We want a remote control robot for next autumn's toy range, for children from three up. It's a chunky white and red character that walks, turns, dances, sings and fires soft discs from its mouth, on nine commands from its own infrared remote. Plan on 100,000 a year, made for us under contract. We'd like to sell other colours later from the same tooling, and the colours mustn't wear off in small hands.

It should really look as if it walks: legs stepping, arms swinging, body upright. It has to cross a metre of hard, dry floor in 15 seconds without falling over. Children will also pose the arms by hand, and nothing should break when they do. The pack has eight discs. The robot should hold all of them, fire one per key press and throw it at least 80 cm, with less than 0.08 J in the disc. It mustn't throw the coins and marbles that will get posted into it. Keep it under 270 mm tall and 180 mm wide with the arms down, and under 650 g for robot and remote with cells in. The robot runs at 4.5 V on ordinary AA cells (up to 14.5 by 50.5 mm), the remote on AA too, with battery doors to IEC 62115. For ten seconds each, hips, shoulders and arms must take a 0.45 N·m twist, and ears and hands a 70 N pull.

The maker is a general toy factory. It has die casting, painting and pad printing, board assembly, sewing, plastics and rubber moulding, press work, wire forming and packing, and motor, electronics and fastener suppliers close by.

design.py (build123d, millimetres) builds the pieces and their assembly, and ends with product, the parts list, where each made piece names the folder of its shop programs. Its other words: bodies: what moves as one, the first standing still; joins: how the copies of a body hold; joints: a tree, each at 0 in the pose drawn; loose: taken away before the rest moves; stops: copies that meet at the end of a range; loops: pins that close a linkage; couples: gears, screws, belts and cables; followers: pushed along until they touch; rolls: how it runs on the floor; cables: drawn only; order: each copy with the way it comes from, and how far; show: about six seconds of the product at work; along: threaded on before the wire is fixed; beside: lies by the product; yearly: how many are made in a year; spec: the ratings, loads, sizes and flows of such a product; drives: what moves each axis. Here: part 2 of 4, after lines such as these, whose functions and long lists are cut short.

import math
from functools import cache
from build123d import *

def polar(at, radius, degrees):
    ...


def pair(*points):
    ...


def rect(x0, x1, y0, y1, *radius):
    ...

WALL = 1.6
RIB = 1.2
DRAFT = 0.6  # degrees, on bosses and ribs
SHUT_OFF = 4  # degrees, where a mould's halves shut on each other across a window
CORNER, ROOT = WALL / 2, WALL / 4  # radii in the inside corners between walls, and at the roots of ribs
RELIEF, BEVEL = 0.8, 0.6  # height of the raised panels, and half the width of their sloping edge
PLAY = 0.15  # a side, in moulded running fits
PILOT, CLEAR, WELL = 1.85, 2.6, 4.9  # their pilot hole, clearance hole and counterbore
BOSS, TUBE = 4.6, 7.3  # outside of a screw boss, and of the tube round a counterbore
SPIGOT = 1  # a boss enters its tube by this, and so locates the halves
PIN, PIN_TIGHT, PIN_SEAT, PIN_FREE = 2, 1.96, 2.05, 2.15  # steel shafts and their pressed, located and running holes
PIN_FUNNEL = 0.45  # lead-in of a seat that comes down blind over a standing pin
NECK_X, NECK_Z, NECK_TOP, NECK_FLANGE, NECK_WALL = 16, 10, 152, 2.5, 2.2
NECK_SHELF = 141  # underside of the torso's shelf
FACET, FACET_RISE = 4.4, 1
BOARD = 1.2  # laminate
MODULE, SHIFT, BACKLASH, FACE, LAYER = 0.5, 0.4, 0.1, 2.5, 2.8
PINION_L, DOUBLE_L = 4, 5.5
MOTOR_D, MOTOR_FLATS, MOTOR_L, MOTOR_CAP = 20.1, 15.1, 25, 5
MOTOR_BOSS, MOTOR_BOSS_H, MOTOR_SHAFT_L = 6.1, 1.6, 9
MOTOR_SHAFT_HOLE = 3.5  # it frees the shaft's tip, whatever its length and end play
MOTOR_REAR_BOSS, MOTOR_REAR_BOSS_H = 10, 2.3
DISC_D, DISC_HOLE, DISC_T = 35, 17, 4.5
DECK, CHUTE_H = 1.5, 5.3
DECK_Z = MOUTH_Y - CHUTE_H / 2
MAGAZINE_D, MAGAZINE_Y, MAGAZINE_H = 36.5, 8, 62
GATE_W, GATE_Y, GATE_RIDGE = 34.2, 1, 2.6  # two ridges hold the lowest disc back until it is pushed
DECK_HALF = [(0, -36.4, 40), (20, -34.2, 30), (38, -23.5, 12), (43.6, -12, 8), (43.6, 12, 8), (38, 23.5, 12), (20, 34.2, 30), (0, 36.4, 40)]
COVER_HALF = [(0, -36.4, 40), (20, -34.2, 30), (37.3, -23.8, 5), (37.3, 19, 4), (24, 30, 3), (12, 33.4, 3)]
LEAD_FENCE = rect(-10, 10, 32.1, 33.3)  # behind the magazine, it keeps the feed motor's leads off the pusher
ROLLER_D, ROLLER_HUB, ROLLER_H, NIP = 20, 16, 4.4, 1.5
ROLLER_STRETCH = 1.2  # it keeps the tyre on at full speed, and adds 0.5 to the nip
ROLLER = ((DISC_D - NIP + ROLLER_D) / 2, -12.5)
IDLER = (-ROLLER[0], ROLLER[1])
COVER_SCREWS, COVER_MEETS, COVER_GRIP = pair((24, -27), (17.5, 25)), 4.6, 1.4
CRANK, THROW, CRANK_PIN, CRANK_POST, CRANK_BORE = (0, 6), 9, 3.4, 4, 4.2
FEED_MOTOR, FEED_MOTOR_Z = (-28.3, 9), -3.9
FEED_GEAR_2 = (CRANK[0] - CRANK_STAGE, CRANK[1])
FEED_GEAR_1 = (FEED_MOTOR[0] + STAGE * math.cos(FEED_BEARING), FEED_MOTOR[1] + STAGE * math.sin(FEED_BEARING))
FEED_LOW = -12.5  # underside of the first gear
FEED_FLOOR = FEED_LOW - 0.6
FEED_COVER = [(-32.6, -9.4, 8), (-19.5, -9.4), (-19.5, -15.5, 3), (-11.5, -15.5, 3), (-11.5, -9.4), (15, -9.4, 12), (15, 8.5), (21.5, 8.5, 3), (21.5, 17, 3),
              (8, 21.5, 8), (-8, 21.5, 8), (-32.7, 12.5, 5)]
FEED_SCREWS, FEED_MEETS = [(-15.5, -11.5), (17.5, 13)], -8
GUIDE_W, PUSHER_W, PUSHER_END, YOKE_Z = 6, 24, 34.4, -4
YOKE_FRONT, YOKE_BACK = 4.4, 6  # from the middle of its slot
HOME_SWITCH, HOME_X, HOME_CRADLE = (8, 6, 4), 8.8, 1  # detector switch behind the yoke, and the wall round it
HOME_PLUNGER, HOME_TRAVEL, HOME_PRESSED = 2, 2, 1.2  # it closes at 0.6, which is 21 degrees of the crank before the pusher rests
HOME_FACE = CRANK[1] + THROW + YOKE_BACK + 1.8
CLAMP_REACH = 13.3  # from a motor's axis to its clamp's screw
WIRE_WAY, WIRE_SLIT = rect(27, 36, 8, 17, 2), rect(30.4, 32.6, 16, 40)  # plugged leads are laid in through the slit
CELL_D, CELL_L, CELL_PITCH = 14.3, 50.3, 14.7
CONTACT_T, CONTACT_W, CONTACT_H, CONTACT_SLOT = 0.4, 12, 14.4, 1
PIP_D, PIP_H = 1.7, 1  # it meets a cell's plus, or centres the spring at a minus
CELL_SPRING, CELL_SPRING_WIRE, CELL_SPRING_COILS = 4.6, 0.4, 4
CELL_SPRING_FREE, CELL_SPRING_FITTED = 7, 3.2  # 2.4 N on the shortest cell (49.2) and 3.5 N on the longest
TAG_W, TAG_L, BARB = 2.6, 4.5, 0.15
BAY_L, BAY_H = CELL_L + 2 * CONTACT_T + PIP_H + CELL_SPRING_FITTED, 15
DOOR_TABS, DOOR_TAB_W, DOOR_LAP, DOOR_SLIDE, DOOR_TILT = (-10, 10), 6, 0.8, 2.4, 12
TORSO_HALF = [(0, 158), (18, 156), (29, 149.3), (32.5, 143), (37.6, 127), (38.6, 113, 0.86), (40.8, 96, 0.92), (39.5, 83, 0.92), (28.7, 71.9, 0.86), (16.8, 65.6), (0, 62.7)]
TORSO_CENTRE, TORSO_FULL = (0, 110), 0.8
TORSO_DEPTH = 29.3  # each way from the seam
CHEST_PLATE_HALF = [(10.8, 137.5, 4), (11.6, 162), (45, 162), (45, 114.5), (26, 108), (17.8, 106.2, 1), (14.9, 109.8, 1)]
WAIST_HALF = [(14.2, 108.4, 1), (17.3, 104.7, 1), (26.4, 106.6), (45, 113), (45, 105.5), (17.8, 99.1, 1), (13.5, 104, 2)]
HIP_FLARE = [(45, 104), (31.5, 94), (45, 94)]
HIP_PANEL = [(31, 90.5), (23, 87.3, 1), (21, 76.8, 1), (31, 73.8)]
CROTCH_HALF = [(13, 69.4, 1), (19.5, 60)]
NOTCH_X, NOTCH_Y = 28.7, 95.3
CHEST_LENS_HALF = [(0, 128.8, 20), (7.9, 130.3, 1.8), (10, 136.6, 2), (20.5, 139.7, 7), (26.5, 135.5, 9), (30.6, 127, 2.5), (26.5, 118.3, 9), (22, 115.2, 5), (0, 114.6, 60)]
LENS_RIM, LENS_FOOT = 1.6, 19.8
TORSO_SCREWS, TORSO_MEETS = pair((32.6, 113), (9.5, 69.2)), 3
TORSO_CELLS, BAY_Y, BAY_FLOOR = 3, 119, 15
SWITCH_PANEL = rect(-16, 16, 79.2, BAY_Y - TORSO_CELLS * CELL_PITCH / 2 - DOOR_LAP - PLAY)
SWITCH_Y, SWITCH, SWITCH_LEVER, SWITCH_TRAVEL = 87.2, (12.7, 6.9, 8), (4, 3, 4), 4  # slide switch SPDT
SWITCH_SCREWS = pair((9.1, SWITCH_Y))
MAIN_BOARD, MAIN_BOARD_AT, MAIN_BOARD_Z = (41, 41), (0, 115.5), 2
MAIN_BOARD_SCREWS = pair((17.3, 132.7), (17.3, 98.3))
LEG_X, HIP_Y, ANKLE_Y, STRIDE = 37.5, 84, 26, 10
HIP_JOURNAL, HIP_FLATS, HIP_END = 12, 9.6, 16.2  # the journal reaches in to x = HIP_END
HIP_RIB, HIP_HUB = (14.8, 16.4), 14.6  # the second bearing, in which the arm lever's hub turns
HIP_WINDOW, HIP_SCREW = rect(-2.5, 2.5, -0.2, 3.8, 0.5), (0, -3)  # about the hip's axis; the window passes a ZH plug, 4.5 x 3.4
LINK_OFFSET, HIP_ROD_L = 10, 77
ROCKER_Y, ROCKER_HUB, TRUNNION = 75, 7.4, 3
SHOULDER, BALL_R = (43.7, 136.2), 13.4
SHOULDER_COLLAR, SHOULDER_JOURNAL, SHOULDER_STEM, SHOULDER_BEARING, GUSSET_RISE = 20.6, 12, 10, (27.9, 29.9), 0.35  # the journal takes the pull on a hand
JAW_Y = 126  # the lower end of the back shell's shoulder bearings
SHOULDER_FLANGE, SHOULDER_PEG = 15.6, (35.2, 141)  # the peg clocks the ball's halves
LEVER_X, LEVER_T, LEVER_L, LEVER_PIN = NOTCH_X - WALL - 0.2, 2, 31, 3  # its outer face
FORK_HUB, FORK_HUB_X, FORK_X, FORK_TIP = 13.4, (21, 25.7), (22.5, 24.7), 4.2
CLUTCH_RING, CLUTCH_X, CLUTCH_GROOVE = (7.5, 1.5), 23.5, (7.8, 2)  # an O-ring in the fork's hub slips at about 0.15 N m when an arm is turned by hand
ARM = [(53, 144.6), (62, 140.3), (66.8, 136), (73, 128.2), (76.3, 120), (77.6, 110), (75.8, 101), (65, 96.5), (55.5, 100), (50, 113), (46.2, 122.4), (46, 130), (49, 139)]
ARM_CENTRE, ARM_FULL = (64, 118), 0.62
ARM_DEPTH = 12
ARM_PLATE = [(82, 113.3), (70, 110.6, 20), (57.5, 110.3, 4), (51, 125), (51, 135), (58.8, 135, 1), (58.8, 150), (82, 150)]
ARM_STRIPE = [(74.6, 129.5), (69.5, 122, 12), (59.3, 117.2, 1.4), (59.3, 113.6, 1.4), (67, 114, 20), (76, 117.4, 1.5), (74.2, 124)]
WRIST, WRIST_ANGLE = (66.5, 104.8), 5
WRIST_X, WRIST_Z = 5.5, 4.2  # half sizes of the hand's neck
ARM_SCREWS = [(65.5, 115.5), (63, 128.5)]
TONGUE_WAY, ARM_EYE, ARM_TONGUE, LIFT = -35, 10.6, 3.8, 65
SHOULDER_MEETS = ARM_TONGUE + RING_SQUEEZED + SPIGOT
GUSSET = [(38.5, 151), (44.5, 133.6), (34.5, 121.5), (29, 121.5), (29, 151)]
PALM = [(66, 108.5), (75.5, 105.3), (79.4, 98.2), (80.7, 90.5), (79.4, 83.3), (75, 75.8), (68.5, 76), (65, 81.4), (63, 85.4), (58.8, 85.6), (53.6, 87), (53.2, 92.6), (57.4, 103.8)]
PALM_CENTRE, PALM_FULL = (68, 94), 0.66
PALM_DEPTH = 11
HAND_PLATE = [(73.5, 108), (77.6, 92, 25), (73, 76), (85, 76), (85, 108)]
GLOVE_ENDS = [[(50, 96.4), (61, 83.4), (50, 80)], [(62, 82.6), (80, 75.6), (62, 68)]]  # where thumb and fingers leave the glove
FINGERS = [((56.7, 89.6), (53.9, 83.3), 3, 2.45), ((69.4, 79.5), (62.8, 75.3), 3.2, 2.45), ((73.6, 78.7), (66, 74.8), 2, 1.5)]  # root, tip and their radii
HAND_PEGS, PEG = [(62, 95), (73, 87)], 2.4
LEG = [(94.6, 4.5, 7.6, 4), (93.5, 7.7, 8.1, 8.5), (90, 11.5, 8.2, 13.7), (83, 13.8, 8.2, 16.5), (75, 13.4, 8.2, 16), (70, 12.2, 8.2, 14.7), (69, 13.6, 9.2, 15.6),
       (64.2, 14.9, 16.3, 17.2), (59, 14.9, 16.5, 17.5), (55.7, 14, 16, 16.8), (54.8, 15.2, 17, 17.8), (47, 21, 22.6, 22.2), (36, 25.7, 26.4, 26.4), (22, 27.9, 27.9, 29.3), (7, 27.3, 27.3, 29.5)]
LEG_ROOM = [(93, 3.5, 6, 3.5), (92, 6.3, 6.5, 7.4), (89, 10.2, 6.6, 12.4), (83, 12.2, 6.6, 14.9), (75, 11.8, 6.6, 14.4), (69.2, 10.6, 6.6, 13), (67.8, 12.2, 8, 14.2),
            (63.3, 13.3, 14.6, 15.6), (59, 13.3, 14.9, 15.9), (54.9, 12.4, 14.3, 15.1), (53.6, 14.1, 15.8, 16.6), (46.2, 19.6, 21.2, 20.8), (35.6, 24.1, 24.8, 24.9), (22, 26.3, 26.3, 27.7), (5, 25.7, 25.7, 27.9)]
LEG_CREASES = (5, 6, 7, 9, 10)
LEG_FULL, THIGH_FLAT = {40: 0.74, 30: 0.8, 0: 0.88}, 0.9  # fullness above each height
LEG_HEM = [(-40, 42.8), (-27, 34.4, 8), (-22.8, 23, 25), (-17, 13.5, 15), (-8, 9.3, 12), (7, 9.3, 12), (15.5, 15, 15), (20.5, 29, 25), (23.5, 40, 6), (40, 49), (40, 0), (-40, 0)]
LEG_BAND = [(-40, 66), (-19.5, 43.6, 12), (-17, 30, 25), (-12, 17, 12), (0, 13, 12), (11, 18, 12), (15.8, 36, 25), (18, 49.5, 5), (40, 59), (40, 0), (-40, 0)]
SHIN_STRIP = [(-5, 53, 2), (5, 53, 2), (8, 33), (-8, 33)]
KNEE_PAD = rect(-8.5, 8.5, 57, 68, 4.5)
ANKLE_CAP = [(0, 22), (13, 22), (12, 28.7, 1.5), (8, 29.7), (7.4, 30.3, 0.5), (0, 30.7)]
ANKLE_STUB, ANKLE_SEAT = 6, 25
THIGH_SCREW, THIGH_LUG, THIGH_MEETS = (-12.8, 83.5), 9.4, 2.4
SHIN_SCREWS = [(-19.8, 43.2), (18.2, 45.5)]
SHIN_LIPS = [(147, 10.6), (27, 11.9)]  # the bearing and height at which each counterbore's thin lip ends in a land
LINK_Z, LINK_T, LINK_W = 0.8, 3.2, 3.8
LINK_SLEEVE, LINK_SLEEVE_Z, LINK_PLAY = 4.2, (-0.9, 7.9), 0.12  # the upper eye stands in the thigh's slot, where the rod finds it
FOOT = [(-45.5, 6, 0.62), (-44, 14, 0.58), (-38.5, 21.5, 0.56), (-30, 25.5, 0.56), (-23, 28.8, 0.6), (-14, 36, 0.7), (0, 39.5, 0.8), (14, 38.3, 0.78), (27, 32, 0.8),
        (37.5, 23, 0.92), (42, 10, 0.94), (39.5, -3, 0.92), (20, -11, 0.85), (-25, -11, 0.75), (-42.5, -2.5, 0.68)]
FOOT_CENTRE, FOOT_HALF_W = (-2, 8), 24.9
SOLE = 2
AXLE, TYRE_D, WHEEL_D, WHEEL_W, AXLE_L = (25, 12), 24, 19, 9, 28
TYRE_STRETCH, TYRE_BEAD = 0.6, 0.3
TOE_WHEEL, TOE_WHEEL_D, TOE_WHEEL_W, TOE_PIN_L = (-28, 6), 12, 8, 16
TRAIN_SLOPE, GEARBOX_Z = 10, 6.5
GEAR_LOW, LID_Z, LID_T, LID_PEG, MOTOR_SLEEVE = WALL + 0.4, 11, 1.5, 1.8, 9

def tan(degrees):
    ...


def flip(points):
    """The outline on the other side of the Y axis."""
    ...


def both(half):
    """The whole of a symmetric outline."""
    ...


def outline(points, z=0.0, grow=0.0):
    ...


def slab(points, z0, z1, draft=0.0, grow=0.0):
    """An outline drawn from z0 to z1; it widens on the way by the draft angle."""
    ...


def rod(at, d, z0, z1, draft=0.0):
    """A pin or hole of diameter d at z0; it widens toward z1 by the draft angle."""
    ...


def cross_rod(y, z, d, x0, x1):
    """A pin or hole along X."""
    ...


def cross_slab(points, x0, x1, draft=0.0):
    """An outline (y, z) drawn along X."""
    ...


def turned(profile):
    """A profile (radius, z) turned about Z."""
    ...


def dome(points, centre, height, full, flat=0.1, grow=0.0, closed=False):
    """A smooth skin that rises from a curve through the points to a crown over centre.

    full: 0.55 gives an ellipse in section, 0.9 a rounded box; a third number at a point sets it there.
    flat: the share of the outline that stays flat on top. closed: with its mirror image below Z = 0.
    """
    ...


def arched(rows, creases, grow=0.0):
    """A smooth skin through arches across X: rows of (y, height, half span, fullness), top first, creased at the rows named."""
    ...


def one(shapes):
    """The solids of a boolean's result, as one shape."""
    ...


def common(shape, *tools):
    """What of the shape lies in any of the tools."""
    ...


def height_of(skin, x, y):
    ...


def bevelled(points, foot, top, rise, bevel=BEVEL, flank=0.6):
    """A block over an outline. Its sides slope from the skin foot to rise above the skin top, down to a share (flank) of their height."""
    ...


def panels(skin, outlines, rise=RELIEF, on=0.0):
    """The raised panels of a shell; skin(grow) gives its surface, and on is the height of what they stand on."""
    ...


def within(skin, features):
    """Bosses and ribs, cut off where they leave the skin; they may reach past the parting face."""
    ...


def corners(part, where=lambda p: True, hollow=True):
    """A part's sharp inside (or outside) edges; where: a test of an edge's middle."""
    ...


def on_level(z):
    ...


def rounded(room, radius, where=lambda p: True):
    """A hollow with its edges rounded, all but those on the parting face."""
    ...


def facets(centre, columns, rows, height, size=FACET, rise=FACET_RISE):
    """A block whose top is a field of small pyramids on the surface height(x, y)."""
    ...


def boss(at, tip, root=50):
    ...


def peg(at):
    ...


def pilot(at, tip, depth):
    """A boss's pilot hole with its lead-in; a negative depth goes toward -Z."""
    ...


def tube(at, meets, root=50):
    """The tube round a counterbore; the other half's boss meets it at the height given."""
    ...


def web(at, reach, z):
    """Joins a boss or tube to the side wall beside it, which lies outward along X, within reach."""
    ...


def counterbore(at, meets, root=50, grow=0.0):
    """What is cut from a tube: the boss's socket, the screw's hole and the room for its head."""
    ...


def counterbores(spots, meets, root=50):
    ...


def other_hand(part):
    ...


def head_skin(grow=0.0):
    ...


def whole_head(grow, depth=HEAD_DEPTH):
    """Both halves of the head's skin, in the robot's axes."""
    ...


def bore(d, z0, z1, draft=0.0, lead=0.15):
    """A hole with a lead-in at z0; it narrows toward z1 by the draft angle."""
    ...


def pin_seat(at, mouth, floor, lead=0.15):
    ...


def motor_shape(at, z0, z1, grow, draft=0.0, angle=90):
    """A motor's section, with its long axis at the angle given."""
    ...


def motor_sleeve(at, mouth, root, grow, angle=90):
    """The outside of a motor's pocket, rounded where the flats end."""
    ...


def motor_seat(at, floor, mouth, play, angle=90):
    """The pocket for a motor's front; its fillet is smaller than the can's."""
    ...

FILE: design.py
def make_launcher_deck():
    well_floor, gear_top = FEED_MOTOR_Z - DECK, FEED_LOW + DOUBLE_L + 0.2
    with BuildPart() as deck:
        add(slab(both(DECK_HALF), -DECK, 0))
        add(motor_shape(FEED_MOTOR, well_floor, -DECK, PLAY + RIB, DRAFT))
        add([rod(FEED_GEAR_1, BOSS, gear_top, -DECK, DRAFT), rod(FEED_GEAR_2, 4, gear_top + LAYER, -DECK), rod(IDLER, BOSS, -DECK - 1, 0.2)])
        add([boss(at, FEED_MEETS, -DECK) for at in FEED_SCREWS] + [boss(at, COVER_MEETS, 0) for at in COVER_SCREWS])
        add([motor_shape(FEED_MOTOR, FEED_MOTOR_Z, 1, PLAY, DRAFT), rod(FEED_MOTOR, MOTOR_BOSS + 0.1, well_floor - 1, 0)], mode=Mode.SUBTRACT)
        add([pin_seat(FEED_GEAR_1, gear_top, FEED_MOTOR_Z + 0.5, PIN_FUNNEL), pin_seat(FEED_GEAR_2, gear_top + LAYER, -DECK - 0.3, PIN_FUNNEL), pin_seat(IDLER, 0.2, -1)], mode=Mode.SUBTRACT)
        add([slab(rect(-GUIDE_W / 2 - PLAY, GUIDE_W / 2 + PLAY, -1.5, 45), -3, 1), slab(WIRE_WAY, -3, 1), slab(WIRE_SLIT, -3, 1), rod(ROLLER, MOTOR_SHAFT_HOLE, -3, 1)], mode=Mode.SUBTRACT)
        add([pilot(at, FEED_MEETS, 7) for at in FEED_SCREWS] + [pilot(at, COVER_MEETS, -5.2) for at in COVER_SCREWS], mode=Mode.SUBTRACT)
    return deck.part


def clamp_posts():
    """Place and top of the two posts that the motor clamps are screwed to."""
    return [((at[0], at[1] + CLAMP_REACH), z + MOTOR_L) for at, z in ((ROLLER, CHUTE_H + DECK), (FEED_MOTOR, FEED_MOTOR_Z))]


def make_launcher_cover():
    top, side = CHUTE_H + DECK, MAGAZINE_D / 2
    walls = [rect(side + 0.06, side + DECK, y0, y1) for y0, y1 in ((-34, ROLLER[1] - 9.2), (ROLLER[1] + 9.2, 20.5))]
    under_head = Pos(0, 0, -DECK_Z) * whole_head(-WALL - 0.6)  # no disc passes between the magazine and the shell
    with BuildPart() as cover:
        add(slab(both(COVER_HALF), CHUTE_H, top))
        add(common(rod((0, MAGAZINE_Y), MAGAZINE_D + 2 * DECK + 1.6, top, MAGAZINE_H, -DRAFT), under_head))
        add([motor_sleeve(ROLLER, top + 7, top, PLAY + RIB + 0.1), *[boss(at, z, top) for at, z in clamp_posts()]])
        fillet(corners(cover.part, on_level(top)), RIB / 2)
        add(slab(LEAD_FENCE, top, top + 2.4, -DRAFT))
        add([slab(points, 0, CHUTE_H, DRAFT) for wall in walls for points in (wall, flip(wall))])
        add([rod(at, GATE_RIDGE, 0.3, CHUTE_H, DRAFT) for at in pair(((GATE_W + GATE_RIDGE) / 2, GATE_Y))])
        add(rod(IDLER, BOSS + 1, CHUTE_H - 0.2, top + 1.5))
        add([rod(at, TUBE, COVER_MEETS - SPIGOT, CHUTE_H) for at in COVER_SCREWS])
        add(rod((0, MAGAZINE_Y), MAGAZINE_D, CHUTE_H - 0.01, MAGAZINE_H + 1, DRAFT), mode=Mode.SUBTRACT)
        add([motor_seat(ROLLER, top, top + 8, PLAY), rod(ROLLER, MOTOR_BOSS + 0.1, CHUTE_H - 1, top + 1)], mode=Mode.SUBTRACT)
        add([motor_shape(FEED_MOTOR, CHUTE_H - 0.01, top + 1, PLAY), pin_seat(IDLER, CHUTE_H - 0.2, top + 0.4, PIN_FUNNEL)], mode=Mode.SUBTRACT)
        add([slab(points, CHUTE_H - 1, top + 1) for points in (WIRE_WAY, WIRE_SLIT)], mode=Mode.SUBTRACT)
        add([cut for at in COVER_SCREWS for cut in counterbore(at, COVER_MEETS, top + 0.1, WALL - COVER_GRIP)], mode=Mode.SUBTRACT)
        add([pilot(at, z, top - z + 4) for at, z in clamp_posts()], mode=Mode.SUBTRACT)
    return cover.part


def home_cradle(floor):
    """The shelf and walls that hold the home switch under the deck, notched for its plunger and its tags."""
    width, length, height = HOME_SWITCH
    room = rect(HOME_X - width / 2, HOME_X + width / 2, HOME_FACE, HOME_FACE + length)
    outside = rect(HOME_X - width / 2, HOME_X + width / 2, HOME_FACE - 0.1, HOME_FACE + length)
    notches = [rect(HOME_X - half, HOME_X + half, y - 2, y + 2) for y, half in ((HOME_FACE, HOME_PLUNGER / 2 + 0.4), (HOME_FACE + length, 2.8))]
    walls = slab(outside, floor, floor + height - 0.6, -DRAFT, HOME_CRADLE + 0.1).cut(*[slab(points, floor, 0, DRAFT, 0.05) for points in (room, *notches)])
    shelf = rect(HOME_X - width / 2, HOME_X + width / 2, HOME_FACE - 4.4, HOME_FACE + length)
    return [*one(walls).solids(), slab(shelf, floor, floor - RIB, -DRAFT, HOME_CRADLE + 0.1)]


def make_feed_cover():
    under, rim, crank_z = FEED_FLOOR - RIB, FEED_MOTOR_Z - DECK - 0.3, FEED_LOW + 2 * LAYER
    with BuildPart() as cover:
        add([slab(FEED_COVER, rim, under, -DRAFT, 0.3), *home_cradle(rim)])
        add(rounded(slab(FEED_COVER, FEED_FLOOR, rim + 1, DRAFT, 0.3 - RIB - 0.05), RIB / 2, on_level(FEED_FLOOR)), mode=Mode.SUBTRACT)
        add([rod(at, BOSS, FEED_LOW - 0.2, under - RIB) for at in (FEED_GEAR_1, FEED_GEAR_2)])
        add([rod(polar(FEED_GEAR_2, 5, angle), 2.6, FEED_LOW + LAYER - 0.2, FEED_FLOOR, DRAFT) for angle in (-25, 95)])  # they carry the second gear
        add([rod(CRANK, 6.4, crank_z - 0.2, FEED_FLOOR, DRAFT), rod(CRANK, CRANK_POST, crank_z - 1, crank_z + FACE - 0.2)])
        add([rod(at, TUBE, FEED_MEETS + SPIGOT, FEED_FLOOR, DRAFT) for at in FEED_SCREWS])
        add([rod(CRANK, 3.6, crank_z - 1.6, under - 1, DRAFT), *counterbores(FEED_SCREWS, FEED_MEETS, under - 1)], mode=Mode.SUBTRACT)
        add([pin_seat(at, FEED_LOW - 0.2, under) for at in (FEED_GEAR_1, FEED_GEAR_2)], mode=Mode.SUBTRACT)
        add(rod(FEED_MOTOR, MOTOR_SHAFT_HOLE, under - 1, FEED_LOW), mode=Mode.SUBTRACT)
    return cover.part


def yoke_outline():
    y = CRANK[1] + THROW
    return rect(-THROW - 3.3, THROW + 3.3, y - YOKE_FRONT, y + YOKE_BACK, 1.5)


def pusher_nose(grow=0.0):
    """The hollow that takes a disc's rim; at rest it lies behind the magazine's bore, so that the next disc drops past it."""
    return rod((0, MAGAZINE_Y), MAGAZINE_D + 1 + 2 * grow, -PLAY, DISC_T + 1, 1)


def make_pusher():
    y, top = CRANK[1] + THROW, DISC_T - 0.5
    half = CRANK_PIN / 2 + 0.1
    head = rect(-PUSHER_W / 2, PUSHER_W / 2, 22.5, PUSHER_END, 1)
    with BuildPart() as pusher:
        add(slab(head, PLAY, top, -1))
        add(slab(rect(-GUIDE_W / 2, GUIDE_W / 2, 24, PUSHER_END - 0.5), -PLAY, PLAY))
        add([pusher_nose(), cross_slab([(PUSHER_END - 3.5, top + 0.5), (PUSHER_END + 1, top + 0.5), (PUSHER_END + 1, top - 2.6)], -15, 15)], mode=Mode.SUBTRACT)
        add(slab(rect(-GUIDE_W / 2, GUIDE_W / 2, y + half + 0.6, PUSHER_END - 0.5), -PLAY, YOKE_Z, -DRAFT))  # runs in the deck's slot
        add(slab(yoke_outline(), YOKE_Z, -DECK - 0.25))
        add(slab(rect(-THROW - half - 0.1, THROW + half + 0.1, y - half, y + half, 1.2), YOKE_Z - 1, -DECK), mode=Mode.SUBTRACT)
        add([slab(rect(-1.5, 1.5, y + YOKE_BACK + 1, PUSHER_END - 2), -1.6, YOKE_Z - 1, DRAFT), slab(rect(-1.4, 1.4, 28.4, PUSHER_END - 3.2), top - 1.8, -2, DRAFT)], mode=Mode.SUBTRACT)
    return pusher.part


def dished_wheel(d, width, hole, hub=BOSS, bead=0.0):
    """A wheel with its rim and hub on one side of a web; the rim is drafted both ways from its middle, where a bead holds a tyre."""
    edge, seat = d / 2 - (width / 2 - 0.3) * tan(DRAFT), min(width, 6)
    middle = [(d / 2, width / 2 - 1.2), (d / 2 + bead, width / 2 - 0.8), (d / 2 + bead, width / 2 + 0.8), (d / 2, width / 2 + 1.2)] if bead else [(d / 2, width / 2)]
    with BuildPart() as wheel:
        add(turned([(0, 0), (edge - 0.3, 0), (edge, 0.3), *middle, (edge, width - 0.3), (edge - 0.3, width), (0, width)]))
        add(one(rod((0, 0), d - 2 * WALL, -0.1, width - WALL, -1).cut(rod((0, 0), hub, -0.2, width, 1))), mode=Mode.SUBTRACT)
        add([bore(hole, 0, width + 1), rod((0, 0), hole + 0.3, seat, width + 1, 1)], mode=Mode.SUBTRACT)
    return wheel.part


def tyre(d, hub, width, stretch):
    """A soft ring as moulded; its bore is smaller than its hub by the stretch."""
    seat, slope = (hub - stretch) / 2, width / 2 * tan(1)
    with BuildPart() as ring:
        add(turned([(seat + slope, 0), (d / 2 - slope, 0, 0.6), (d / 2, width / 2), (d / 2 - slope, width, 0.6), (seat + slope, width), (seat, width / 2)]))
    return ring.part


def make_roller():
    return dished_wheel(ROLLER_HUB, ROLLER_H, PIN_TIGHT, bead=TYRE_BEAD)


def make_roller_tyre():
    return tyre(ROLLER_D, ROLLER_HUB, ROLLER_H, ROLLER_STRETCH)


def make_idler():
    return dished_wheel(ROLLER_D, ROLLER_H + 0.2, PIN_FREE)


def make_motor_clamp():
    with BuildPart() as clamp:
        add(slab([(-7, -7, 6), (7, -7, 6), (7, 5, 6), (3.8, CLAMP_REACH + 3.5, 3), (-3.8, CLAMP_REACH + 3.5, 3), (-7, 5, 6)], 0, WALL))
        add(bore(MOTOR_REAR_BOSS + 0.2, 0, WALL + 1), mode=Mode.SUBTRACT)
        with Locations((0, CLAMP_REACH, WALL)):
            Hole(CLEAR / 2)
    return clamp.part


@cache
def make_disc():
    outer, inner, dish = DISC_D / 2, DISC_HOLE / 2, 0.2
    face = [(inner, 0, 0.8), (inner + 2.2, 0), (inner + 2.5, dish), (outer - 2.7, dish), (outer - 2.4, 0), (outer, 0, 1.3)]
    with BuildPart() as disc:
        add(turned(face + [(p[0], DISC_T - p[1], *p[2:]) for p in reversed(face)]))
    return disc.part


# ======== Battery bays ========
def bay_outline(cells, grow=0.0):
    return rect(-BAY_L / 2 - grow, BAY_L / 2 + grow, -cells * CELL_PITCH / 2 - grow, cells * CELL_PITCH / 2 + grow)


def cell_rows(cells):
    return [(k - (cells - 1) / 2) * CELL_PITCH for k in range(cells)]


def contact_places(cells):
    """(end of the bay, y, cells touched) of each contact; the cells are in series from the first one's -X end."""
    rows = cell_rows(cells)
    return [(-1, rows[0], 1), *[((-1) ** k, y + CELL_PITCH / 2, 2) for k, y in enumerate(rows[:-1])], ((-1) ** (cells - 1), rows[-1], 1)]


def door_screw(cells):
    return 0, cells * CELL_PITCH / 2 + WALL + 2


def door_outline(cells):
    x, y, ear = BAY_L / 2 + 1.4, cells * CELL_PITCH / 2, door_screw(cells)[1] + 3
    return both([(3.2, ear, 2.5), (3.2, y + 1.4), (x, y + 1.4, 1), (x, -y - DOOR_LAP, 1)])


def tab_windows(cells):
    """The windows for the door's tabs; the three sides that stand in the bay lean."""
    y = -cells * CELL_PITCH / 2
    top, foot, half = BAY_H + 0.1, -WALL - 1, DOOR_TAB_W / 2 + 0.3
    lean, draft = ((top - foot) * tan(angle) for angle in (SHUT_OFF, DRAFT))
    ring = lambda x, z, near, far: outline(rect(x - half - near, x + half + near, y - 3.5 - far, y + 0.4 + near), z)
    return [Solid.make_loft([ring(x, top, 0, 0), ring(x, foot, lean, draft)], ruled=True) for x in DOOR_TABS]


@cache
def bay_room(cells):
    """The hollow of a bay, with its cradle ribs, the contacts' slots and the holes for their tags."""
    end, places = BAY_L / 2, contact_places(cells)
    strip = lambda side, near, far, y, half: rect(*sorted((side * (end - near), side * (end - far))), y - half, y + half)
    edges = {(side, round(y + way * n * CELL_PITCH / 2, 2)) for side, y, n in places for way in (1, -1)}
    with BuildPart() as room:
        add(slab(bay_outline(cells), 0, BAY_H + 3, DRAFT))
        fillet(room.edges().group_by(Axis.Z)[0].filter_by(Axis.X), CORNER)  # the ends stay square: the contacts stand in them
        add([slab(rect(-20, 20, y + CELL_PITCH / 2 - 0.5, y + CELL_PITCH / 2 + 0.5), 4, -1, DRAFT) for y in cell_rows(cells)[:-1]], mode=Mode.SUBTRACT)
        fillet(corners(room.part, lambda p: on_level(0)(p) and abs(p.X) < end - 1, hollow=False), ROOT)
        add([slab(strip(side, -1, CONTACT_SLOT + 1.25, y, 2.7), BAY_H - 0.4, -1, DRAFT) for side, y in edges], mode=Mode.SUBTRACT)
        fillet(corners(room.part, lambda p: abs(abs(p.X) - (end - CONTACT_SLOT - 1.4)) < 0.2 and p.Z < BAY_H - 1, hollow=False), ROOT)
        add([slab(strip(side, 0, CONTACT_SLOT, y, (CONTACT_W + (n - 1) * CELL_PITCH) / 2 + 0.05), 0, BAY_H + 3, DRAFT) for side, y, n in places])
        add([slab(strip(side, 0, CONTACT_SLOT, y, TAG_W / 2 + 0.3), -WALL - 0.5, 0) for side, y, n in places if n == 1])
    return room.part


def battery_door(cells):
    y = -cells * CELL_PITCH / 2
    bevel = [(y - DOOR_LAP, BAY_H), (y - DOOR_LAP + 2 * WALL * tan(DOOR_TILT), BAY_H + 2 * WALL), (y - DOOR_LAP - 1, BAY_H + 2 * WALL)]
    with BuildPart() as door:
        add(slab(door_outline(cells), BAY_H, BAY_H + WALL))
        add(cross_slab(bevel, -BAY_L, BAY_L), mode=Mode.SUBTRACT)  # it tilts on this edge as its screw is undone
        add([slab(rect(x - DOOR_TAB_W / 2, x + DOOR_TAB_W / 2, y - 2.9, y + 0.6), BAY_H - 1.4, BAY_H) for x in DOOR_TABS])
        with Locations([(0, y + 6 + 2.4 * k, BAY_H + WALL) for k in range(4)]):
            Box(16, 1.2, 0.8, mode=Mode.SUBTRACT)  # thumb grip
        add(Pos(*door_screw(cells)) * bore(PILOT + 0.05, BAY_H + WALL, BAY_H - 1), mode=Mode.SUBTRACT)
    return door.part


def make_battery_door():
    return battery_door(TORSO_CELLS)


def contact_blank(cells):
    half = (CONTACT_W + (cells - 1) * CELL_PITCH) / 2
    tag = [(TAG_W / 2, 0), (TAG_W / 2, -TAG_L)] if cells == 1 else []
    return both([(half, CONTACT_H), (half, 5), (half + BARB, 5), (half, 2.5), (half, 0), *tag])


def contact(cells):
    """A plate whose barbs bite into its slot, with a pip for each cell."""
    with BuildPart() as strip:
        add(slab(contact_blank(cells), 0, CONTACT_T))
        for level, mode in ((CONTACT_T, Mode.ADD), (0, Mode.SUBTRACT)):
            with Locations([(x, CELL_D / 2, level) for x in cell_rows(cells)]):
                Cone(PIP_D / 2 + PIP_H, PIP_D / 2, PIP_H, align=(Align.CENTER, Align.CENTER, Align.MIN), mode=mode)
    return strip.part


def make_cell_spring():
    with BuildPart() as spring:
        with BuildSketch():
            Circle(CELL_SPRING / 2)
            Circle(CELL_SPRING / 2 - CELL_SPRING_WIRE, mode=Mode.SUBTRACT)
        extrude(amount=CELL_SPRING_FITTED)
    return spring.part


def make_end_contact():
    return contact(1)


def make_bridge_contact():
    return contact(2)


# ======== Torso ========
@cache
def torso_skin(grow=0.0):
    return dome(both(TORSO_HALF), TORSO_CENTRE, TORSO_DEPTH, TORSO_FULL, grow=grow)


def hip_notches(grow=0.0, draft=DRAFT):
    notch = rect(NOTCH_X, 60, 40, NOTCH_Y, 0.8)
    return [slab(points, -1, 40, draft, grow) for points in (notch, flip(notch))]


@cache
def torso_room(inset=WALL):
    return one(torso_skin(-inset).cut(*hip_notches(inset)))


def shoulder_sockets():
    """The room in which each shoulder swings. It follows the ball's cone, and is the outer of its two bearings."""
    x, r = SHOULDER_BEARING[1], SHOULDER_COLLAR / 2 + GUSSET_RISE
    slope = math.asin((BALL_R + GUSSET_RISE) / math.hypot(SHOULDER[0] - x, r)) - math.atan2(r, SHOULDER[0] - x)
    socket = turned([(0, x + 0.3), (r + PLAY + 0.1, x + 0.3), (r + PLAY + (SHOULDER[0] - x) * math.tan(slope), SHOULDER[0]), (0, SHOULDER[0])])
    return [Plane((0, SHOULDER[1], 0), x_dir=(0, 0, -1), z_dir=(side, 0, 0)) * socket for side in (1, -1)]


def hip_openings(back, inner=False):
    """The half bearings and slots in the walls of the hip notches, or in the ribs further in."""
    hub = HIP_HUB - 2 * (LEVER_X - HIP_RIB[1]) * tan(DRAFT)
    d, near, far = (hub, HIP_RIB[0] - 0.5, HIP_RIB[1] + 0.5) if inner else (HIP_JOURNAL, NOTCH_X - 3, NOTCH_X + 1)
    link = HIP_Y - PIN / 2 - 0.02, HIP_Y + PIN / 2 + 0.02
    slots = [((ROCKER_Y - 1.3, HIP_Y), 2.4, DRAFT) if inner else ((ROCKER_Y - 1.3, ROCKER_Y + 1.3), 3.2, SHUT_OFF)]
    slots += [(link, LINK_OFFSET + PIN / 2 + 0.05, DRAFT), (link, LINK_OFFSET - PIN / 2, 15)] * back
    cuts = []
    for x in ((near, far), (-far, -near)):
        cuts.append(cross_rod(HIP_Y, 0, d + 2 * PLAY, *x))
        cuts += [cross_slab([(y0 - (top + 1) * tan(draft), -1), (y0, top), (y1, top), (y1 + (top + 1) * tan(draft), -1)], *x) for (y0, y1), top, draft in slots]
    return cuts


@cache
def torso_outside():
    sides = [HIP_FLARE, HIP_PANEL]
    with BuildPart() as body:
        add(torso_skin())
        add(panels(torso_skin, [both(CHEST_PLATE_HALF), both(WAIST_HALF), both(CROTCH_HALF), *sides, *map(flip, sides)]))
        add(hip_notches(), mode=Mode.SUBTRACT)
    return body.part


def ribbed(room, outlines):
    """A hollow with ribs left standing in it, and a fillet at their roots."""
    return rounded(one(room.cut(*[slab(points, 0, 35, DRAFT) for points in outlines])), ROOT)


@cache
def torso_hollow():
    """The room in either shell, with the ribs that are the inner bearings of the hips, and those of the rocker."""
    hip = rect(*HIP_RIB, 60, HIP_Y + HIP_HUB / 2 + 2, 0.6)
    rocker = [rect(-4, 4, y, y + 1.3) for y in (ROCKER_Y - ROCKER_HUB / 2 - 0.2 - 1.3, ROCKER_Y + ROCKER_HUB / 2 + 0.2)]
    return ribbed(rounded(torso_room(), CORNER), [hip, flip(hip), *rocker])


def upper_ribs(back):
    """The neck's shelf, whose ends keep the forks on, and the shoulders' bearings."""
    shoulder = rect(*SHOULDER_BEARING, JAW_Y if back else SHOULDER[1] + 0.8, 146)
    return [rect(0.3 - FORK_HUB_X[0], FORK_HUB_X[0] - 0.3, NECK_SHELF + 0.1, NECK_SHELF + 1.4, 0.6), shoulder, flip(shoulder)]


def shoulder_jaws():
    """The back holds each shoulder from below, too."""
    under = SHOULDER[1] - SHOULDER_JOURNAL / 2 - PLAY
    jaw = [(JAW_Y, 0), (under, 0), (under - 0.1, -1.6), (under - 0.7, -4), (JAW_Y + 0.1, -4)]
    return [cross_slab(jaw, side * SHOULDER_BEARING[0], side * SHOULDER_BEARING[1]) for side in (1, -1)]


def torso_seats():
    neck = slab(rect(-NECK_X, NECK_X, NECK_SHELF - 1, NECK_SHELF + 3), NECK_Z + PLAY, -1, DRAFT, 0.05)
    trunnion = Solid.make_cylinder(TRUNNION / 2 + 0.1, 14, Plane((0, ROCKER_Y - 7, 0), x_dir=(0, 0, -1), z_dir=(0, 1, 0)))
    return [neck, trunnion, *[cross_rod(SHOULDER[1], 0, SHOULDER_JOURNAL + 2 * PLAY, side * 26, side * 31) for side in (1, -1)]]


def make_chest_shell():
    fingers = [slab(rect(x - 0.6, x + 0.6, HIP_Y - 2, HIP_Y + 2), PIN / 2 + 0.05 - LINK_OFFSET, 35, DRAFT) for x in (-9, 9)]  # they hold the links' rod
    bosses = [boss(at, -TORSO_MEETS) for at in TORSO_SCREWS]
    with BuildPart() as shell:
        add(torso_outside())
        add(ribbed(torso_hollow(), upper_ribs(False)), mode=Mode.SUBTRACT)
        add(within(torso_room(WALL / 2), fingers + bosses))
        add(head_skin(0.2), mode=Mode.SUBTRACT)
        add([*shoulder_sockets(), *hip_openings(False), *hip_openings(False, True), *torso_seats()], mode=Mode.SUBTRACT)
        add(one(slab(both(CHEST_LENS_HALF), 35, 10, 1, -0.02).cut(torso_skin(-WALL - 0.1))), mode=Mode.SUBTRACT)
        add([pilot(at, -TORSO_MEETS, 14) for at in TORSO_SCREWS], mode=Mode.SUBTRACT)
    return shell.part


def torso_bay():
    return Pos(0, BAY_Y, BAY_FLOOR)


def switch_room(grow=0.0):
    return slab(SWITCH_PANEL, BAY_FLOOR + BAY_H + 0.1 + grow, 10, DRAFT, grow - WALL)


def back_hollow():
    """The room in the back shell, round the battery bay and behind the switch."""
    box = torso_bay() * slab(bay_outline(TORSO_CELLS, WALL - 0.2), -WALL, BAY_H + 3, DRAFT)
    behind_switch = rounded(switch_room(), CORNER, lambda p: p.Z > BAY_FLOOR)
    room = rounded(one(ribbed(torso_hollow(), upper_ribs(True)[:1]).cut(box)), 0.75 * CORNER, lambda p: p.Y < BAY_Y and abs(p.X) < LEVER_X - 1 and p.Z > BAY_FLOOR + BAY_H - 4)
    return one(room.fuse(behind_switch))

def make_back_shell():
    bay, rim = torso_bay(), BAY_FLOOR + BAY_H
    switch_base, screw = rim + 0.1 - SWITCH[2], door_screw(TORSO_CELLS)
    body = rect(-SWITCH[0] / 2, SWITCH[0] / 2, SWITCH_Y - SWITCH[1] / 2, SWITCH_Y + SWITCH[1] / 2)
    slot = (SWITCH_LEVER[0] + SWITCH_TRAVEL + 1) / 2, (SWITCH_LEVER[1] + 1) / 2
    ribs = [slab(points, 0, 35, DRAFT) for points in upper_ribs(True)[1:]] + shoulder_jaws()
    with BuildPart() as shell:
        add(torso_outside())
        add(bay * slab(bay_outline(TORSO_CELLS, WALL), BAY_H, -4, DRAFT))
        add([slab(SWITCH_PANEL, rim + WALL, 15, DRAFT), bay * slab(rect(-3.2, 3.2, screw[1] - 3, screw[1] + 3, 1), BAY_H, 4, DRAFT)])
        add(back_hollow(), mode=Mode.SUBTRACT)
        add(within(torso_room(WALL / 2), ribs + [tube(at, TORSO_MEETS) for at in TORSO_SCREWS] + [web(at, 8, TORSO_MEETS) for at in TORSO_SCREWS[:2]]))
        add([boss(at, -MAIN_BOARD_Z, BAY_FLOOR - 0.5) for at in MAIN_BOARD_SCREWS] + [bay * boss(screw, BAY_H - 8.2, BAY_H - 1)])
        add([slab(body, switch_base + 2, rim + 0.5, DRAFT, RIB + 0.1), *[boss(at, switch_base, rim + 0.5) for at in SWITCH_SCREWS]])
        add(head_skin(0.2), mode=Mode.SUBTRACT)
        add([bay * cut for cut in (bay_room(TORSO_CELLS), *tab_windows(TORSO_CELLS), pilot(screw, BAY_H, -7))], mode=Mode.SUBTRACT)
        add([*shoulder_sockets(), *hip_openings(True), *hip_openings(True, True), *torso_seats(), *counterbores(TORSO_SCREWS, TORSO_MEETS)], mode=Mode.SUBTRACT)
        add([slab(body, rim + 0.1, switch_base - 1, DRAFT, 0.05), slab(rect(-slot[0], slot[0], SWITCH_Y - slot[1], SWITCH_Y + slot[1]), rim - 1, rim + 3)], mode=Mode.SUBTRACT)
        add([pilot(at, -MAIN_BOARD_Z, 15) for at in MAIN_BOARD_SCREWS] + [pilot(at, switch_base, 8) for at in SWITCH_SCREWS], mode=Mode.SUBTRACT)
    return shell.part


def make_chest_lens():
    shape, skin = both(CHEST_LENS_HALF), torso_skin
    cut_glass = facets((0, 126.5), 14, 6, lambda x, y: height_of(skin(), x, y) + 0.5)
    jewel = facets((0, 126.5 - FACET), 1, 1, lambda x, y: height_of(skin(), x, y) + 1, 2 * FACET - 0.6, 1.3)
    with BuildPart() as lens:
        add(common(skin(RELIEF + 0.9), slab(shape, 35, 10, 1, -0.12)))
        add(slab(shape, 5, 40, grow=-LENS_RIM), mode=Mode.SUBTRACT)
        add(common(skin(-WALL - 0.03), one(common(slab(shape, 10, 35, grow=1.6), slab(rect(-23, 23, 100, NECK_SHELF - 0.8), 5, 40)).cut(slab(shape, 5, 40, grow=-0.8)))))  # bonded flange
        add([skin(-WALL - 1.3), slab(rect(-40, 40, 100, 150), 0, LENS_FOOT)], mode=Mode.SUBTRACT)
        add(one(common(cut_glass, slab(shape, 10, 35, grow=0.3 - LENS_RIM)).cut(skin(-0.9))))
        add(one(jewel.cut(skin(0.2))))  # the large facet in the middle
    return lens.part


def make_main_board():
    with BuildPart() as board:
        with BuildSketch():
            Rectangle(*MAIN_BOARD)
            with Locations([(x - MAIN_BOARD_AT[0], y - MAIN_BOARD_AT[1]) for x, y in MAIN_BOARD_SCREWS]):
                Circle(CLEAR / 2, mode=Mode.SUBTRACT)
        extrude(amount=BOARD)
    return board.part


def make_rocker():
    """Its steel rod lies along Z, its trunnions along Y."""
    half = ROCKER_HUB / 2
    with BuildPart() as rocker:
        add(turned([(0, -7), (2.4, -7), (2.6, 0), (2.4, 7), (0, 7)]))
        add(Rot(90, 0, 0) * turned([(0, -half - 2), (TRUNNION / 2, -half - 2, 0.3), (TRUNNION / 2, -half), (2.3, -half), (2.3, half), (TRUNNION / 2, half), (TRUNNION / 2, half + 2, 0.3), (0, half + 2)]))
        add(bore(PIN_TIGHT, -7, 8), mode=Mode.SUBTRACT)
    return rocker.part


def steel_rod(length, end=0.2):
    with BuildPart() as wire:
        Cylinder(PIN / 2, length, align=(Align.CENTER, Align.CENTER, Align.MIN))
        chamfer(wire.edges().filter_by(GeomType.CIRCLE), end)
    return wire.part


def make_hip_rod():
    """Spring wire, trapped between the thighs. One carries the leg links; the other is the rocker's arms, and springs to the hips' stops if both legs are forced one way."""
    return steel_rod(HIP_ROD_L)


def hip_key(at, end, root, grow=0.0):
    """The flatted part of a hip journal, which widens from its end to its root."""
    grow -= (LEVER_X - HIP_END) * tan(DRAFT)
    flats = rect(-HIP_FLATS / 2, HIP_FLATS / 2, -10, 10)
    return Pos(*at) * common(rod((0, 0), HIP_JOURNAL - 0.1 + 2 * grow, end, root, DRAFT), slab(flats, end, root, DRAFT, grow))


def make_arm_lever():
    """Its hub sleeves the hip journal, and its Z points into the torso."""
    socket, mouth = LEVER_X - HIP_END, HIP_JOURNAL / 2
    with BuildPart() as lever:
        add(slab([(-5, 3), (5, 3), (2.4, LEVER_L + 2.8, 2), (-2.4, LEVER_L + 2.8, 2)], 0, LEVER_T))
        add(rod((0, 0), HIP_HUB, 0, socket + WALL, -DRAFT))
        add(Pos(0, LEVER_L) * turned([(0, 1), (LEVER_PIN / 2, 1), (LEVER_PIN / 2, LEVER_X - FORK_X[0] + 0.3, 0.4), (0, LEVER_X - FORK_X[0] + 0.3)]))
        add([hip_key((0, 0), socket, -1, 0.05), rod((0, 0), 2 * mouth - 0.4, 0.8, -0.1, 25)], mode=Mode.SUBTRACT)
        add([slab(HIP_WINDOW, socket - 1, socket + 3), rod(HIP_SCREW, CLEAR, socket - 1, socket + 3)], mode=Mode.SUBTRACT)
    return lever.part


def make_shoulder_fork():
    """The arm lever's pin runs in its slot, and its hub grips the shoulder's clutch ring. Its Z points away from the torso's middle."""
    pin = HIP_Y + LEVER_L - SHOULDER[1]
    half = LEVER_PIN / 2 + 0.1
    with BuildPart() as fork:
        add(slab([(-5.6, -2), (-FORK_TIP, pin - 3.4, 1), (FORK_TIP, pin - 3.4, 1), (5.6, -2)], *FORK_X))
        add([rod((0, 0), FORK_HUB, FORK_X[0], end, -DRAFT) for end in FORK_HUB_X])
        add(slab(both([(half, pin + 3, half - 0.1), (half, pin - 2.4), (half + 0.8, pin - 4)]), *FORK_HUB_X), mode=Mode.SUBTRACT)
        add(bore(SHOULDER_STEM + 0.2, FORK_HUB_X[1], FORK_HUB_X[0] - 1, lead=0.45), mode=Mode.SUBTRACT)
    return fork.part


# ======== Shoulders, arms and hands ========
def shoulder_turned(profile, ball):
    """Half of a ball that runs into a cone toward the torso, turned about the swing axis; profile: (x, radius) from the stem's end."""
    x, y = SHOULDER
    u, r = profile[-1]
    meets = polar(SHOULDER, ball, math.degrees(math.atan2(r, u - x) - math.acos(ball / math.hypot(u - x, r))))
    with BuildPart() as half:
        with BuildSketch(Plane.XY):
            with BuildLine():
                Polyline((x + ball, y), (profile[0][0], y), *[(u, y + v) for u, v in profile], meets)
                ThreePointArc(meets, (x, y + ball), (x + ball, y))
            make_face()
        revolve(axis=Axis((0, y, 0), (1, 0, 0)), revolution_arc=180)
    return half.part


def shoulder_room(grow=0.0):
    collar = SHOULDER_BEARING[1] + PLAY + 2.2 - grow
    return shoulder_turned([(FORK_HUB_X[0] - 4, 2.5 + grow), (collar, 2.5 + grow), (collar + 0.2, SHOULDER_COLLAR / 2 - WALL + grow)], BALL_R - WALL + grow)


def lift_slot():
    """The room in a shoulder for the arm's tongue; its ends are the stops."""
    low, high = polar(SHOULDER, ARM_EYE / 2 + 0.05, TONGUE_WAY - 90), polar(SHOULDER, ARM_EYE / 2 + 0.05, TONGUE_WAY + LIFT + 90)
    return slab([low, polar(low, 20, TONGUE_WAY), polar(high, 20, TONGUE_WAY + LIFT), high], -1, ARM_TONGUE + 0.3, -DRAFT)


@cache
def shoulder_half():
    end, flange, inner, outer = FORK_HUB_X[0] + 0.1, FORK_HUB_X[1] + 0.2, SHOULDER_BEARING[0] - PLAY, SHOULDER_BEARING[1] + PLAY
    journal, core, collar, groove, half_groove = SHOULDER_JOURNAL / 2, SHOULDER_STEM / 2, SHOULDER_COLLAR / 2, CLUTCH_GROOVE[0] / 2, CLUTCH_GROOVE[1] / 2
    stem = [(end, 2), (end + 0.05, core - 0.4), (end + 0.45, core),
            (CLUTCH_X - half_groove - 0.05, core), (CLUTCH_X - half_groove, groove), (CLUTCH_X + half_groove, groove), (CLUTCH_X + half_groove + 0.05, core),
            (flange, core), (flange + 0.05, SHOULDER_FLANGE / 2), (inner - 0.1, SHOULDER_FLANGE / 2), (inner, journal), (outer, journal), (outer + 0.3, collar)]
    with BuildPart() as half:
        add(shoulder_turned(stem, BALL_R))  # stem, flange and groove
        add(panels(lambda grow: shoulder_turned([(outer + 1, collar + 0.15 + grow)], BALL_R + grow), [GUSSET], GUSSET_RISE))
        add([shoulder_room(), lift_slot()], mode=Mode.SUBTRACT)
    return half.part


@cache
def make_left_shoulder_front():
    with BuildPart() as half:
        add(shoulder_half())
        add([rod(SHOULDER, BOSS, -SHOULDER_MEETS, ARM_TONGUE, 0.5), rod(SHOULDER, 6.6, ARM_TONGUE, BALL_R - 1.2, DRAFT)])  # the arm's pivot
        add([within(shoulder_room(WALL / 2), [rod(SHOULDER_PEG, PEG + 0.8, 0, 20, DRAFT)]), peg(SHOULDER_PEG)])
        add(pilot(SHOULDER, -SHOULDER_MEETS, 17), mode=Mode.SUBTRACT)
    return half.part


@cache
def make_right_shoulder_back():
    with BuildPart() as half:
        add(shoulder_half())
        add([rod(SHOULDER, TUBE + 0.5, SHOULDER_MEETS - SPIGOT, BALL_R - 1.4, DRAFT), within(shoulder_room(WALL / 2), [rod(SHOULDER_PEG, PEG + 2.2, 0, 20, DRAFT)])])
        add([*counterbore(SHOULDER, SHOULDER_MEETS), Pos(*SHOULDER_PEG) * bore(PEG + 0.1, 0, 8.6, DRAFT / 4)], mode=Mode.SUBTRACT)
    return half.part


def make_right_shoulder_front():
    return other_hand(make_left_shoulder_front())


def make_left_shoulder_back():
    return other_hand(make_right_shoulder_back())


def at_wrist(solid):
    return Pos(*WRIST) * Rot(0, 0, WRIST_ANGLE) * solid


@cache
def arm_skin(grow=0.0):
    return dome(ARM, ARM_CENTRE, ARM_DEPTH, ARM_FULL, grow=grow)


def arm_ends(inset=0.0):
    """What the ball and the hand take from an arm."""
    return [rod(SHOULDER, 2 * (BALL_R + 0.3 + inset), -1, 20, DRAFT), at_wrist(slab(rect(-20, 20, -20, inset), -1, 20, DRAFT))]


def arm_tongue(top, inset=0.0):
    half = ARM_EYE / 2
    return Pos(*SHOULDER) * Rot(0, 0, TONGUE_WAY) * slab([(-half, -half, half - 0.1), (17, -half), (17, half), (-half, half, half - 0.1)], 0, top, -DRAFT, -inset)


@cache
def arm_room(inset=WALL):
    return one(arm_skin(-inset).cut(*arm_ends(inset)))


def arm_channel(grow=0.0):
    return Pos(*SHOULDER) * Rot(0, 0, TONGUE_WAY) * slab(rect(4.4, 19, -3.8, 3.8), -1, ARM_TONGUE - WALL + grow, grow=grow)


def wrist_slot():
    return at_wrist(slab(rect(-WRIST_X, WRIST_X, -1, WALL + 1), WRIST_Z + 0.1, -1, DRAFT, 0.05))


@cache
def arm_half():
    with BuildPart() as half:
        add(arm_skin())
        add(panels(arm_skin, [ARM_PLATE]))
        add(panels(arm_skin, [ARM_STRIPE], 0.6, RELIEF))
        add(arm_ends(), mode=Mode.SUBTRACT)
        add(arm_tongue(ARM_TONGUE))
        add([arm_room(), arm_channel(), wrist_slot(), rod(SHOULDER, BOSS + 0.35, -1, ARM_TONGUE + 1)], mode=Mode.SUBTRACT)
    return half.part


@cache
def make_left_arm_front():
    with BuildPart() as half:
        add(arm_half())
        add(within(arm_room(WALL / 2), [boss(at, -SPIGOT) for at in ARM_SCREWS]))
        add([pilot(at, -SPIGOT, 9.5) for at in ARM_SCREWS], mode=Mode.SUBTRACT)
    return half.part


@cache
def make_right_arm_back():
    with BuildPart() as half:
        add(arm_half())
        add(within(arm_room(WALL / 2), [tube(at, SPIGOT) for at in ARM_SCREWS]))
        add(counterbores(ARM_SCREWS, SPIGOT), mode=Mode.SUBTRACT)
    return half.part


def make_right_arm_front():
    return other_hand(make_left_arm_front())


def make_left_arm_back():
    return other_hand(make_right_arm_back())


@cache
def palm_skin(grow=0.0):
    return dome(PALM, PALM_CENTRE, PALM_DEPTH, PALM_FULL, grow=grow)


def glove_ends(inset=0.0):
    return [at_wrist(slab(rect(-20, 20, -0.3 - inset, 20), -1, 20, DRAFT)), *[slab(points, -1, 20, 2, inset) for points in GLOVE_ENDS]]


@cache
def palm_room(inset=WALL):
    neck = at_wrist(slab(rect(-WRIST_X, WRIST_X, -4, 6), -1, WRIST_Z - inset, -DRAFT, -inset))
    return one(one(palm_skin(-inset).cut(*glove_ends(inset))).fuse(neck))


def finger(root, tip, thick, thin):
    length = math.dist(root, tip)
    with BuildPart() as half:
        with BuildSketch():
            with BuildLine():
                Polyline((length + thin, 0), (-1.2, 0), (-1.1, thick), (length, thin))
                RadiusArc((length, thin), (length + thin, 0), thin)
            make_face()
        revolve(axis=Axis.X, revolution_arc=180)
    return Pos(*root) * Rot(0, 0, math.degrees(math.atan2(tip[1] - root[1], tip[0] - root[0]))) * half.part


@cache
def hand_half():
    with BuildPart() as half:
        add(palm_skin())
        add(panels(palm_skin, [HAND_PLATE], 0.4))
        add(glove_ends(), mode=Mode.SUBTRACT)
        add([finger(*sizes) for sizes in FINGERS])
        add(at_wrist(slab(rect(-WRIST_X, WRIST_X, -1.5, WALL + 1), 0, WRIST_Z, -DRAFT)))  # neck and flange, trapped in the cuff
        add(at_wrist(slab(rect(-WRIST_X - 1.4, WRIST_X + 1.4, WALL + 0.2, WALL + 1.6), 0, WRIST_Z + 1.4, -DRAFT)))
        add(palm_room(), mode=Mode.SUBTRACT)
    return half.part


def make_hand_peg_half():
    with BuildPart() as half:
        add(hand_half())
        add(within(palm_skin(-WALL / 2), [rod(at, PEG + 0.8, 0, 20, DRAFT) for at in HAND_PEGS]))
        add([peg(at) for at in HAND_PEGS])
    return half.part


def make_hand_socket_half():
    with BuildPart() as half:
        add(hand_half())
        add(within(palm_skin(-WALL / 2), [rod(at, PEG + 2.4, 0, 20, DRAFT) for at in HAND_PEGS]))
        add([Pos(*at) * bore(PEG + 0.1, 0, 6) for at in HAND_PEGS], mode=Mode.SUBTRACT)
    return other_hand(half.part)


# ======== Legs ========
@cache
def leg_skin(inner, grow=0.0, room=False):
    """The outside of a leg half, or its hollow."""
    full = lambda y: THIGH_FLAT if inner and y > 68.5 else next(k for height, k in LEG_FULL.items() if y > height)
    return arched([(y, heights[inner], depth, full(y)) for y, *heights, depth in (LEG_ROOM if room else LEG)], LEG_CREASES, grow)


def ankle_room(grow=0.0):
    return rod((0, ANKLE_Y), 17.4 + 2 * grow, 28.1 + grow, 20, 2)


def leg_half(inner):
    ankle, raised = (0, ANKLE_Y), leg_skin(inner, RELIEF)
    with BuildPart() as half:
        add(leg_skin(inner))
        add(common(raised, *[bevelled(points, leg_skin(inner), raised, 0, 0.9, 0) for points in [LEG_BAND, SHIN_STRIP] + [KNEE_PAD] * (not inner)]))
        add(Pos(*ankle) * turned(ANKLE_CAP))
        add([leg_skin(inner, room=True), ankle_room(), slab(LEG_HEM, -1, 35, DRAFT)], mode=Mode.SUBTRACT)
        add(rod(ankle, ANKLE_STUB + 3, ANKLE_SEAT, 28.8, DRAFT))  # the ankle's bearing
        add(Pos(*ankle) * bore(ANKLE_STUB + 2 * PLAY, ANKLE_SEAT, 28), mode=Mode.SUBTRACT)
    return half.part


def thigh_scoop(grow=0.0):
    return rod(THIGH_SCREW, THIGH_LUG - 1.4 + 2 * grow, THIGH_MEETS - grow, 20, 2)


@cache
def make_left_leg_outer():
    clip = leg_skin(False, WALL / 2, room=True)
    rod_stops = [rod(at, 3.4, HIP_ROD_L / 2 - LEG_X + gap, 20, DRAFT) for at, gap in (((LINK_OFFSET, HIP_Y), 0.3), ((0, ROCKER_Y), 0.4))]
    with BuildPart() as half:
        add(leg_half(False))
        add(rod(THIGH_SCREW, THIGH_LUG, 0, THIGH_MEETS))
        add(within(clip, [rod(THIGH_SCREW, THIGH_LUG + 1.4, 0, 20, 2), *rod_stops, *[boss(at, -SPIGOT) for at in SHIN_SCREWS]]))
        add([thigh_scoop(), rod(THIGH_SCREW, CLEAR, -1, 5), *[pilot(at, -SPIGOT, 8.5) for at in SHIN_SCREWS]], mode=Mode.SUBTRACT)
    return half.part


def lip_notch(at, way, floor):
    """Opens a counterbore where it would run out through the sloping skin in a feather edge."""
    half = WELL / 2 - 0.3
    notch = [(-half, floor, half - 0.1), (half, floor, half - 0.1), (half + 0.2, floor + 10), (-half - 0.2, floor + 10)]
    return Pos(*at) * Rot(0, 0, way) * cross_slab(notch, 0, WELL + 2)


@cache
def make_right_leg_inner():
    hip, thigh, end = (0, HIP_Y), LEG[3][2], LEG_X - HIP_END
    clip = leg_skin(True, WALL / 4, room=True)
    sleeve = LINK_SLEEVE / 2
    swing = LINK_OFFSET * math.sin(math.radians(STRIDE)) + sleeve + 0.02
    with BuildPart() as half:
        add(leg_half(True))
        add(one(rod(THIGH_SCREW, THIGH_LUG, 0, thigh - 0.2, -1).cut(clip)))
        add([rod(hip, HIP_JOURNAL + 2, thigh - 1, LEG_X - NOTCH_X - 0.2), rod(hip, HIP_JOURNAL, LEG_X - LEVER_X - 0.1, thigh, 1), hip_key(hip, end, thigh)])
        add(within(leg_skin(True, WALL * 0.6, room=True), [rod(THIGH_SCREW, BOSS + 2.2, 0, 20, 1), *[tube(at, SPIGOT) for at in SHIN_SCREWS]]))
        add([Pos(*hip) * cut for cut in (slab(HIP_WINDOW, end + 1, 4, DRAFT), pilot(HIP_SCREW, end, thigh - end))], mode=Mode.SUBTRACT)
        add(slab(rect(LINK_OFFSET - sleeve - 0.3, LINK_OFFSET + sleeve + 0.15, HIP_Y - swing, HIP_Y + swing, sleeve - 0.2), 12, 4), mode=Mode.SUBTRACT)  # its ends stop the stride
        add(slab(rect(-PIN / 2 - 0.12, PIN / 2 + 0.12, ROCKER_Y - 1.6, ROCKER_Y + 1.4, 0.6), 4, 12), mode=Mode.SUBTRACT)  # for the rocker's rod
        add([pilot(THIGH_SCREW, 0, 6.6), *counterbores(SHIN_SCREWS, SPIGOT)], mode=Mode.SUBTRACT)
        add([lip_notch(at, *lip) for at, lip in zip(SHIN_SCREWS, SHIN_LIPS)], mode=Mode.SUBTRACT)
    return half.part


def make_right_leg_outer():
    return other_hand(make_left_leg_outer())


def make_left_leg_inner():
    return other_hand(make_right_leg_inner())


def make_leg_link():
    length = HIP_Y - ANKLE_Y
    low, high = (z - LINK_Z for z in LINK_SLEEVE_Z)
    with BuildPart() as link:
        with BuildSketch():
            with Locations((0, length / 2)):
                Rectangle(LINK_W, length)
            Circle(3.9)
            Circle((BOSS + LINK_PLAY) / 2, mode=Mode.SUBTRACT)
            with Locations((0, length)):
                Circle(2.7)
        extrude(amount=LINK_T)
        add(rod((0, length), LINK_SLEEVE, low, high))
        add(Pos(0, length) * bore(PIN + LINK_PLAY, high, low - 1, lead=0.55), mode=Mode.SUBTRACT)
    return link.part


# ======== Feet ========
@cache
def foot_skin(grow=0.0):
    return dome(FOOT, FOOT_CENTRE, FOOT_HALF_W, 0.8, 0.15, grow)


def ground(inset=0.0):
    return slab(rect(-60, 60, -30, SOLE + inset), -1, 35, DRAFT)


@cache
def foot_room(inset=WALL):
    return one(foot_skin(-inset).cut(ground(inset * 0.9)))


def along_train(at):
    """Where a point on the gearbox's centre line lies in the foot."""
    return polar(AXLE, at[0], 180 - TRAIN_SLOPE)


def foot_windows(inner):
    """The openings for both wheels, and for the link and the wires."""
    wheel = WHEEL_W - GEARBOX_Z + 1.7 if inner else GEARBOX_Z + LID_Z + LID_T + 0.3
    windows = [(rect(AXLE[0] - 10.6, AXLE[0] + 9.1, SOLE - 0.5, 6), wheel), (rect(TOE_WHEEL[0] - 6.2, TOE_WHEEL[0] + 6.2, SOLE - 0.5, 6), TOE_WHEEL_W / 2 + 0.5)]
    return [slab(points, top, -1, SHUT_OFF) for points, top in windows + [(rect(-6, 15.5, 33, 45), 8.5)] * inner]
